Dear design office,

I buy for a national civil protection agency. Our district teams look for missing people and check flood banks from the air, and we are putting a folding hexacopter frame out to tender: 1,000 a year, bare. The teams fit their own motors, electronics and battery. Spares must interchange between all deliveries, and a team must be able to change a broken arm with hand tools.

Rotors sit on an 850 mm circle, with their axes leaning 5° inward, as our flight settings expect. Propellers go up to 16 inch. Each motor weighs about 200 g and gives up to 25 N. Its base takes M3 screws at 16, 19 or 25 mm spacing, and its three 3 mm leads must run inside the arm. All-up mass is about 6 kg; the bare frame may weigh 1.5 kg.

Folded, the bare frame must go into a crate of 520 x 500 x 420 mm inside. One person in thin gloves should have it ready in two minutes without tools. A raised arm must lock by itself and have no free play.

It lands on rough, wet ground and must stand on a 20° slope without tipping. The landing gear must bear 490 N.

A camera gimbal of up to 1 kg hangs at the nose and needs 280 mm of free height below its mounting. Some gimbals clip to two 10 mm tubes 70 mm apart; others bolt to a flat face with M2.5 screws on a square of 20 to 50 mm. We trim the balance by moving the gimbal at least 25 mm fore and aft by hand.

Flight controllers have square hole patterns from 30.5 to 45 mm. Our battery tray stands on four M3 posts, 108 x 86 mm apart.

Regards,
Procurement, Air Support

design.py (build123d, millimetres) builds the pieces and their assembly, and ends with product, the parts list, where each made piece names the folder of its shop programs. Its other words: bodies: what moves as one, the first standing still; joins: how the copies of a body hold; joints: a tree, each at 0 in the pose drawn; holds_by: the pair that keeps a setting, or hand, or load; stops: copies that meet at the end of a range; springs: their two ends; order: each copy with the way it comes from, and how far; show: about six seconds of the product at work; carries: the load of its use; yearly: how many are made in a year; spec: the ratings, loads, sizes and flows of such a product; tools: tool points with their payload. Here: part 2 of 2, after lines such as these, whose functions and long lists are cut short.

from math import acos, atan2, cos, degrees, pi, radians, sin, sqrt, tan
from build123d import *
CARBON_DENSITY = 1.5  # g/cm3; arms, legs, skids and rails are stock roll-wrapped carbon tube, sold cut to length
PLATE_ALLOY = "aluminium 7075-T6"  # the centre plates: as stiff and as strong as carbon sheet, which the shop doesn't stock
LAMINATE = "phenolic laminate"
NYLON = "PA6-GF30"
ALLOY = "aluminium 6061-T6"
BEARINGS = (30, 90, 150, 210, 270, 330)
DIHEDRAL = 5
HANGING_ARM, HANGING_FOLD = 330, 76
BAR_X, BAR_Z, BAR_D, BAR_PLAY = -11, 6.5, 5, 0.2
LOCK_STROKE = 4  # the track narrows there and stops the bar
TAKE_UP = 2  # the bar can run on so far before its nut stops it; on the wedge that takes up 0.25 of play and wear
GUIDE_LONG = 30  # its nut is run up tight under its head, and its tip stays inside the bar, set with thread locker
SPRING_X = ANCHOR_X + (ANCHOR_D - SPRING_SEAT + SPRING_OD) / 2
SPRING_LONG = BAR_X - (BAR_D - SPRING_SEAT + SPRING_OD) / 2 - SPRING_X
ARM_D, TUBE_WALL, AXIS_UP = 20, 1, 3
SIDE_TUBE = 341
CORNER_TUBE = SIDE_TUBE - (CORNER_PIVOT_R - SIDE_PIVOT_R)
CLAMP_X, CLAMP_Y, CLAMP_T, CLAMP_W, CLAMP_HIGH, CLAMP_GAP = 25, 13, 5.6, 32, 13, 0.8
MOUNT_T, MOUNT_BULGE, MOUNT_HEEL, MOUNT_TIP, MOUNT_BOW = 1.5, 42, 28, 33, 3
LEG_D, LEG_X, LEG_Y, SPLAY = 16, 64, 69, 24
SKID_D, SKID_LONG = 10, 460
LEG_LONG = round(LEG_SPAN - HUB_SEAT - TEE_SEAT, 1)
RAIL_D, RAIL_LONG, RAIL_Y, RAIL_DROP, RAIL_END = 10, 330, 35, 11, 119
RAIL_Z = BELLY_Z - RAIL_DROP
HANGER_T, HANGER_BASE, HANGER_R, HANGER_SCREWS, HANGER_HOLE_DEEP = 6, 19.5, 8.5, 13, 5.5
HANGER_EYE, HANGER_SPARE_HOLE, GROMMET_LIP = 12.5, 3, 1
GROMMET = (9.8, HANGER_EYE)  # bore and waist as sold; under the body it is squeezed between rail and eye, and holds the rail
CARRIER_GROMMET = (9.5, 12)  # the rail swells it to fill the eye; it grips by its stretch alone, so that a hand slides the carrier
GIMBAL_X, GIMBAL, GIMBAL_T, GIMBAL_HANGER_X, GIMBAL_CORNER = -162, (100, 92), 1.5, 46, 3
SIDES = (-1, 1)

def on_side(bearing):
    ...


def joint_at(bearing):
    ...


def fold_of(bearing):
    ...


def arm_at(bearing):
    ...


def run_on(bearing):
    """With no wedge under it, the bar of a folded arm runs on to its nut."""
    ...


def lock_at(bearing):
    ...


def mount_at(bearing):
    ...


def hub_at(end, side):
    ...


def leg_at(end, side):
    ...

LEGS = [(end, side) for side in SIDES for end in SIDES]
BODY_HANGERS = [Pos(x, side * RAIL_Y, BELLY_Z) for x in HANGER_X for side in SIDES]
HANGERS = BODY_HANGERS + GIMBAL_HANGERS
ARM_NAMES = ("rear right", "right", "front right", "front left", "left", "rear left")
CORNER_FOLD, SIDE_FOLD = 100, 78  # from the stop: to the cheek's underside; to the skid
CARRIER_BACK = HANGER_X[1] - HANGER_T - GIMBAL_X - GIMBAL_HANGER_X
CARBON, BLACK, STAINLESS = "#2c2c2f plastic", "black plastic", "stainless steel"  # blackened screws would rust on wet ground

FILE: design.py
BLACK_ANODISED, GREY_ANODISED, RED_ANODISED = "#1c1c1f anodised", "#2c2c2f anodised", "#c4161c anodised"
UP, DOWN = [0, 0, 1], [0, 0, -1]


def copies(name, group, each=1):
    """The copies of a piece that belong to one arm, leg, skid or hanger."""
    return [f"{name}-{group * each + n + 1}" for n in range(each)]


def point(place, x=0, y=0, z=0):
    return [round(v, 4) for v in (place * Pos(x, y, z)).position]


def way(place, x=0, y=0, z=0):
    return [round(v, 6) for v in (place * Pos(x, y, z)).position - place.position]


def put(names, direction, travel):
    return {"put": names, "from": direction, "travel": travel}


def made(name, material, finish, **more):
    return {name: {"folder": name.lower().replace(" ", "_"), "material": material, "finish": finish, **more}}


def bought(names, standard, finish):
    return {name: {"bought": standard, "finish": finish} for name in names}


def carbon_tube(name, outside, long):
    grams = pi * (outside - TUBE_WALL) * TUBE_WALL * long * CARBON_DENSITY / 1000
    return {name: {"bought": f"carbon fibre tube {outside} x {outside - 2 * TUBE_WALL} x {long:g}", "material": "carbon fibre", "finish": CARBON, "grams": round(grams, 1)}}


def rubber_grommet(name, bore, waist):
    return {name: {"bought": f"rubber grommet {bore} x {waist} x {HANGER_T - 2 * GROMMET_LIP}", "material": "rubber EPDM", "finish": "black rubber", "grams": 0.5}}


bodies, joint_list, stops, springs, joins, thrust = {"frame": []}, [], [], [], [], []
bottom_steps, joint_steps, arm_steps, gear_steps, carrier_steps = [], [], [], [], []

for n, (bearing, name) in enumerate(zip(BEARINGS, ARM_NAMES)):
    joint, arm, mount = joint_at(bearing), arm_at(bearing), mount_at(bearing)
    (socket_n,), (bar_n,), (anchor_n,), (spring_n,) = (copies(piece, n) for piece in ("Arm socket", "Lock bar", "Spring anchor", "Lock spring"))
    cheeks, washers, knobs, knob_screws = (copies(piece, n, 2) for piece in ("Hinge cheek", "Pivot washer", "Lock knob", "Knob screw"))
    clamps = copies("Tube clamp", n, 4)
    alike = [b for b in BEARINGS if on_side(b) == on_side(bearing)]
    tube_n, = copies("Side arm tube" if on_side(bearing) else "Corner arm tube", alike.index(bearing))
    fold, lock, folded = f"{name} fold", f"{name} lock", fold_of(bearing)
    raised, hanging = -folded, (SIDE_FOLD if on_side(bearing) else CORNER_FOLD) - folded
    run_out, pulled = run_on(bearing) - TAKE_UP, run_on(bearing) + LOCK_STROKE
    left, right, inward = way(joint, y=1), way(joint, y=-1), way(joint, x=-1)

    bodies[f"{name} arm"] = [socket_n, tube_n, *clamps, *copies("Pinch screw", n, 2), *copies("Motor plate", n), *copies("Mount floor", n),
                             *copies("Mount screw", n, 4), *copies("Mount nut", n, 4)]
    bodies[f"{name} bar"] = [bar_n, *knobs, *knob_screws, *copies("Guide screw", n), *copies("Stop nut", n)]
    joint_list += [
        {"name": lock, "type": "slide", "on": "frame", "moves": f"{name} bar", "at": point(lock_at(bearing), BAR_X), "axis": inward, "range": [run_out, pulled],
         "after": {fold: HANGING_FOLD - folded}},  # the bar runs right out only while the arm is folded; on a raised arm the wedge stops it
        {"name": fold, "type": "hinge", "on": "frame", "moves": f"{name} arm", "at": point(joint), "axis": left, "range": [raised, hanging],
         "after": {lock: pulled},  # only folding needs the knobs: a rising arm pushes the bar back itself
         "holds_by": [washers[0] if folded else bar_n, socket_n]}]  # every arm has both, the bar when up and the washers when folded
    stops += [
        {"joint": lock, "at": run_out, "between": [*copies("Stop nut", n), anchor_n]},
        {"joint": lock, "at": pulled, "between": [bar_n, cheeks[0]]},
        {"joint": fold, "at": raised, "between": [socket_n, cheeks[0]]},
        {"joint": fold, "at": hanging, "between": [*copies("Motor plate", n), copies("Foam sleeve", int(bearing < 180), 3)[1]] if on_side(bearing) else [socket_n, cheeks[0]]}]
    springs.append({"copy": spring_n, "from": ["frame", point(joint, SPRING_X, 0, BAR_Z)], "to": [f"{name} bar", point(lock_at(bearing), SPRING_X + SPRING_LONG)]})
    joins += [[tube_n, holder, "clamp"] for holder in (socket_n, *clamps)]
    joins.append([*copies("Guide screw", n), bar_n, "glue"])  # thread locker
    if bearing in BEARINGS[:2]:
        thrust.append({"on": copies("Motor plate", n)[0], "newtons": 25, "way": way(mount, z=1), "at": point(mount, z=CLAMP_HIGH + MOUNT_T)})

    joint_steps += [
        {"group": f"{name} latch", "steps": [
            {"put": copies("Guide screw", n)}, *(put([threaded], way(joint, x=1), GUIDE_LONG) for threaded in (*copies("Stop nut", n), anchor_n, spring_n, bar_n))]},
        {"group": f"{name} joint", "steps": [
            {"put": cheeks[:1]}, put(copies("Pivot pin", n), right, 30), put(washers[:1], left, 30), put([socket_n], left, 35), put(washers[1:], left, 10),
            put([f"@{name} latch"], left, 35), put(cheeks[1:], left, 10), put(copies("Pivot screw", n), left, 10),
            put(knobs[:1], right, 10), put(knob_screws[:1], right, 20), put(knobs[1:], left, 10), put(knob_screws[1:], left, 20)]},
        put([f"@{name} joint"], UP, 40), put(copies("Bottom screw", n, 4), DOWN, 12)]
    arm_steps += [
        {"group": f"{name} boom", "steps": [
            {"put": copies("Mount floor", n)}, put(clamps[:2], way(mount, z=1), 20), put([tube_n], way(mount, z=1), 20), put(clamps[2:], way(mount, z=1), 20),
            put(copies("Motor plate", n), way(mount, z=1), 10), put(copies("Mount screw", n, 4), way(mount, z=1), 40), put(copies("Mount nut", n, 4), way(mount, z=-1), 10)]},
        put([f"@{name} boom"], way(arm, x=1), 35), put(copies("Pinch screw", n, 2), right, 12)]

for n, at in enumerate(LEGS):
    (hub_n,), (leg_n,), (tee_n,), (skid_n,) = copies("Leg socket", n), copies("Leg", n), copies("Tee", n), copies("Skid", n // 2)
    place = leg_at(*at)
    joins.append([leg_n, hub_n, "clamp"])
    joins += [[held, tee_n, "clamp"] for held in (leg_n, skid_n)]
    bottom_steps += [
        {"group": f"leg socket {n + 1}", "steps": [
            {"put": [hub_n]}, put([leg_n], way(place, z=-1), 25),
            put(copies("Leg nut", n), way(place, x=1), 15), put(copies("Leg screw", n), way(place, x=-1), 20)]},
        put([f"@leg socket {n + 1}"], DOWN, 20), put(copies("Socket screw", n, 4), UP, 15),
        *({"put": copies("Socket nut", 2 * n + k, 2), "path": [[0, 0, -5], way(hub_at(*at), x=20 * end)]} for k, end in enumerate(SIDES))]

for n, side in enumerate(SIDES):
    (skid_n,), sleeves, caps = copies("Skid", n), copies("Foam sleeve", n, 3), copies("Skid cap", n, 2)
    pair, outward, inward = copies("Tee", n, 2), way(leg_at(1, side), y=1), way(leg_at(1, side), y=-1)
    joins += [[soft, skid_n, "press"] for soft in sleeves + caps]  # stretched on
    gear_steps += [
        {"group": f"skid {n + 1}", "steps": [
            {"put": [skid_n]}, put(sleeves[1:2], [1, 0, 0], 290), put(pair[:1], [-1, 0, 0], 190), put(pair[1:], [1, 0, 0], 190),
            put(sleeves[:1], [-1, 0, 0], 140), put(sleeves[2:], [1, 0, 0], 140),
            put(caps[:1], [-1, 0, 0], 25), put(caps[1:], [1, 0, 0], 25)]},
        put([f"@skid {n + 1}"], way(leg_at(1, side), z=-1), 25),
        put(copies("Ear nut", n, 4) + copies("Web nut", n, 2), inward, 12), put(copies("Ear screw", n, 4) + copies("Web screw", n, 2), outward, 20)]

bodies["carrier"] = ["Gimbal plate-1"]
for n, place in enumerate(HANGERS):
    (hanger_n,), inserts, screws = copies("Rail hanger", n), copies("Hanger insert", n, 2), copies("Hanger screw", n, 2)
    grommet_n, = copies("Grommet" if place in BODY_HANGERS else "Carrier grommet", n % len(BODY_HANGERS))
    joins += [[fitted, hanger_n, "press"] for fitted in (grommet_n, *inserts)]  # the grommet is buttoned in by its lips, the knurled inserts are melted in
    steps = [{"group": f"hanger {n + 1}", "steps": [{"put": [hanger_n]}, put(inserts, way(place, z=1), 8), put([grommet_n], [1, 0, 0], 10)]},
             put([f"@hanger {n + 1}"], way(place, z=-1), 10), put(screws, way(place, z=1), 10)]
    if n < len(BODY_HANGERS):
        bottom_steps += steps
        joins.append([f"Rail-{n % 2 + 1}", grommet_n, "press"])
    else:
        carrier_steps += steps
        bodies["carrier"] += [hanger_n, grommet_n, *inserts, *screws]

PLUGS = copies("Rail plug", 0, 4)
joins += [[plug_n, f"Rail-{n % 2 + 1}", "press"] for n, plug_n in enumerate(PLUGS)]
LOCKS, FOLDS = [f"{name} lock" for name in ARM_NAMES], [f"{name} fold" for name in ARM_NAMES]

product = {
    "name": "Folding hexacopter frame",
    "yearly": 1000,
    "pieces": {
        **made("Top plate", PLATE_ALLOY, GREY_ANODISED), **made("Bottom plate", PLATE_ALLOY, GREY_ANODISED),
        **made("Gimbal plate", LAMINATE, CARBON), **made("Motor plate", LAMINATE, CARBON), **made("Mount floor", LAMINATE, CARBON),
        **made("Hinge cheek", ALLOY, BLACK_ANODISED), **made("Arm socket", ALLOY, BLACK_ANODISED),
        **made("Lock knob", ALLOY, RED_ANODISED), **made("Spring anchor", "stainless steel 303", "stainless steel"),
        **made("Pivot pin", "alloy steel 42CrMo4", "brass"), **made("Lock bar", "brass C360", "brass"),
        **made("Lock spring", "stainless steel 304", "stainless steel"),
        **made("Tube clamp", NYLON, BLACK), **made("Leg socket", NYLON, BLACK), **made("Tee", NYLON, BLACK), **made("Rail hanger", NYLON, BLACK),
        **made("Foam sleeve", "foam", "black foam"), **made("Skid cap", "TPE", BLACK), **made("Rail plug", "TPE", BLACK),
        **carbon_tube("Side arm tube", ARM_D, SIDE_TUBE), **carbon_tube("Corner arm tube", ARM_D, CORNER_TUBE),
        **carbon_tube("Leg", LEG_D, LEG_LONG), **carbon_tube("Skid", SKID_D, SKID_LONG), **carbon_tube("Rail", RAIL_D, RAIL_LONG),
        **rubber_grommet("Grommet", *GROMMET), **rubber_grommet("Carrier grommet", *CARRIER_GROMMET),
        **bought(["Top screw", "Knob screw"], "ISO4762 M2.5x6", STAINLESS), **bought(["Bottom screw"], "ISO4762 M2.5x8", STAINLESS),
        **bought(["Leg screw"], "ISO4762 M2.5x12", STAINLESS), **bought(["Web screw"], "ISO4762 M2x10", STAINLESS),
        **bought(["Hanger screw"], "ISO7380 M2.5x6", STAINLESS), **bought(["Pinch screw"], "ISO7380 M2.5x8", STAINLESS),
        **bought(["Mount screw"], "ISO7380 M3x35", STAINLESS), **bought(["Mount nut"], "ISO10511 M3", STAINLESS),
        **bought(["Socket screw"], "ISO7380 M2.5x12", STAINLESS), **bought(["Leg nut", "Socket nut"], "ISO10511 M2.5", STAINLESS),
        **bought(["Pivot screw"], "ISO7045 M2.5x3", STAINLESS), **bought(["Guide screw"], f"ISO7045 M3x{GUIDE_LONG}", STAINLESS),
        **bought(["Ear screw"], "ISO7045 M2x10", STAINLESS), **bought(["Ear nut", "Web nut"], "ISO10511 M2", STAINLESS),
        **bought(["Stop nut"], "ISO10511 M3", STAINLESS), **bought(["Pivot washer"], "DIN137 M4", STAINLESS),
        **bought(["Hanger insert"], "INSERT M2.5x4", "brass")},
    "bodies": bodies,
    "joins": joins,
    "joints": joint_list + [
        {"name": "payload slide", "type": "slide", "on": "frame", "moves": "carrier", "at": [GIMBAL_X, 0, RAIL_Z], "axis": [1, 0, 0],
         "range": [0, CARRIER_BACK], "holds_by": ["Carrier grommet-3", "Rail-1"]}],  # with the front plugs pulled, the carrier comes off
    "stops": stops + [{"joint": "payload slide", "at": 0, "between": ["Carrier grommet-1", PLUGS[0]]},
                      {"joint": "payload slide", "at": CARRIER_BACK, "between": ["Rail hanger-7", "Rail hanger-3"]}],
    "springs": springs,
    "order": [
        {"put": ["Bottom plate-1"]}, *bottom_steps, *joint_steps,
        put(["Top plate-1"], UP, 20), put(copies("Top screw", 0, 24), UP, 10), *arm_steps, *gear_steps,
        put(["Rail-1", "Rail-2"], [-1, 0, 0], 250),
        {"group": "carrier", "steps": [{"put": ["Gimbal plate-1"]}, *carrier_steps]}, put(["@carrier"], [-1, 0, 0], 110),
        put(PLUGS[:2], [-1, 0, 0], 15), put(PLUGS[2:], [1, 0, 0], 15)],
    "show": [
        {"move": {lock: run_on(b) + LOCK_STROKE for lock, b in zip(LOCKS, BEARINGS)}, "seconds": 0.5},
        {"move": {fold: (SIDE_FOLD - 1 if on_side(b) else 90 + DIHEDRAL) - fold_of(b) for fold, b in zip(FOLDS, BEARINGS)}, "seconds": 1.8},
        {"move": {fold: -fold_of(b) for fold, b in zip(FOLDS, BEARINGS)}, "seconds": 2},
        {"move": {lock: run_on(b) for lock, b in zip(LOCKS, BEARINGS)}, "seconds": 0.5},
        {"move": {"payload slide": CARRIER_BACK}, "seconds": 0.7},
        {"move": {"payload slide": 0}, "seconds": 0.7}],
    "tools": [{"on": "Gimbal plate-1", "at": [GIMBAL_X, 0, RAIL_Z - RAIL_DROP - GIMBAL_T], "payload_kg": 1}],
    "carries": [{"on": ["Bottom plate-1"], "newtons": 490}],  # the landing gear's rated 50 kg
    "spec": {"grams": 1210, "loads": thrust},  # full thrust of a 4114 motor with a 15 inch propeller, on a corner arm and on a side arm
}
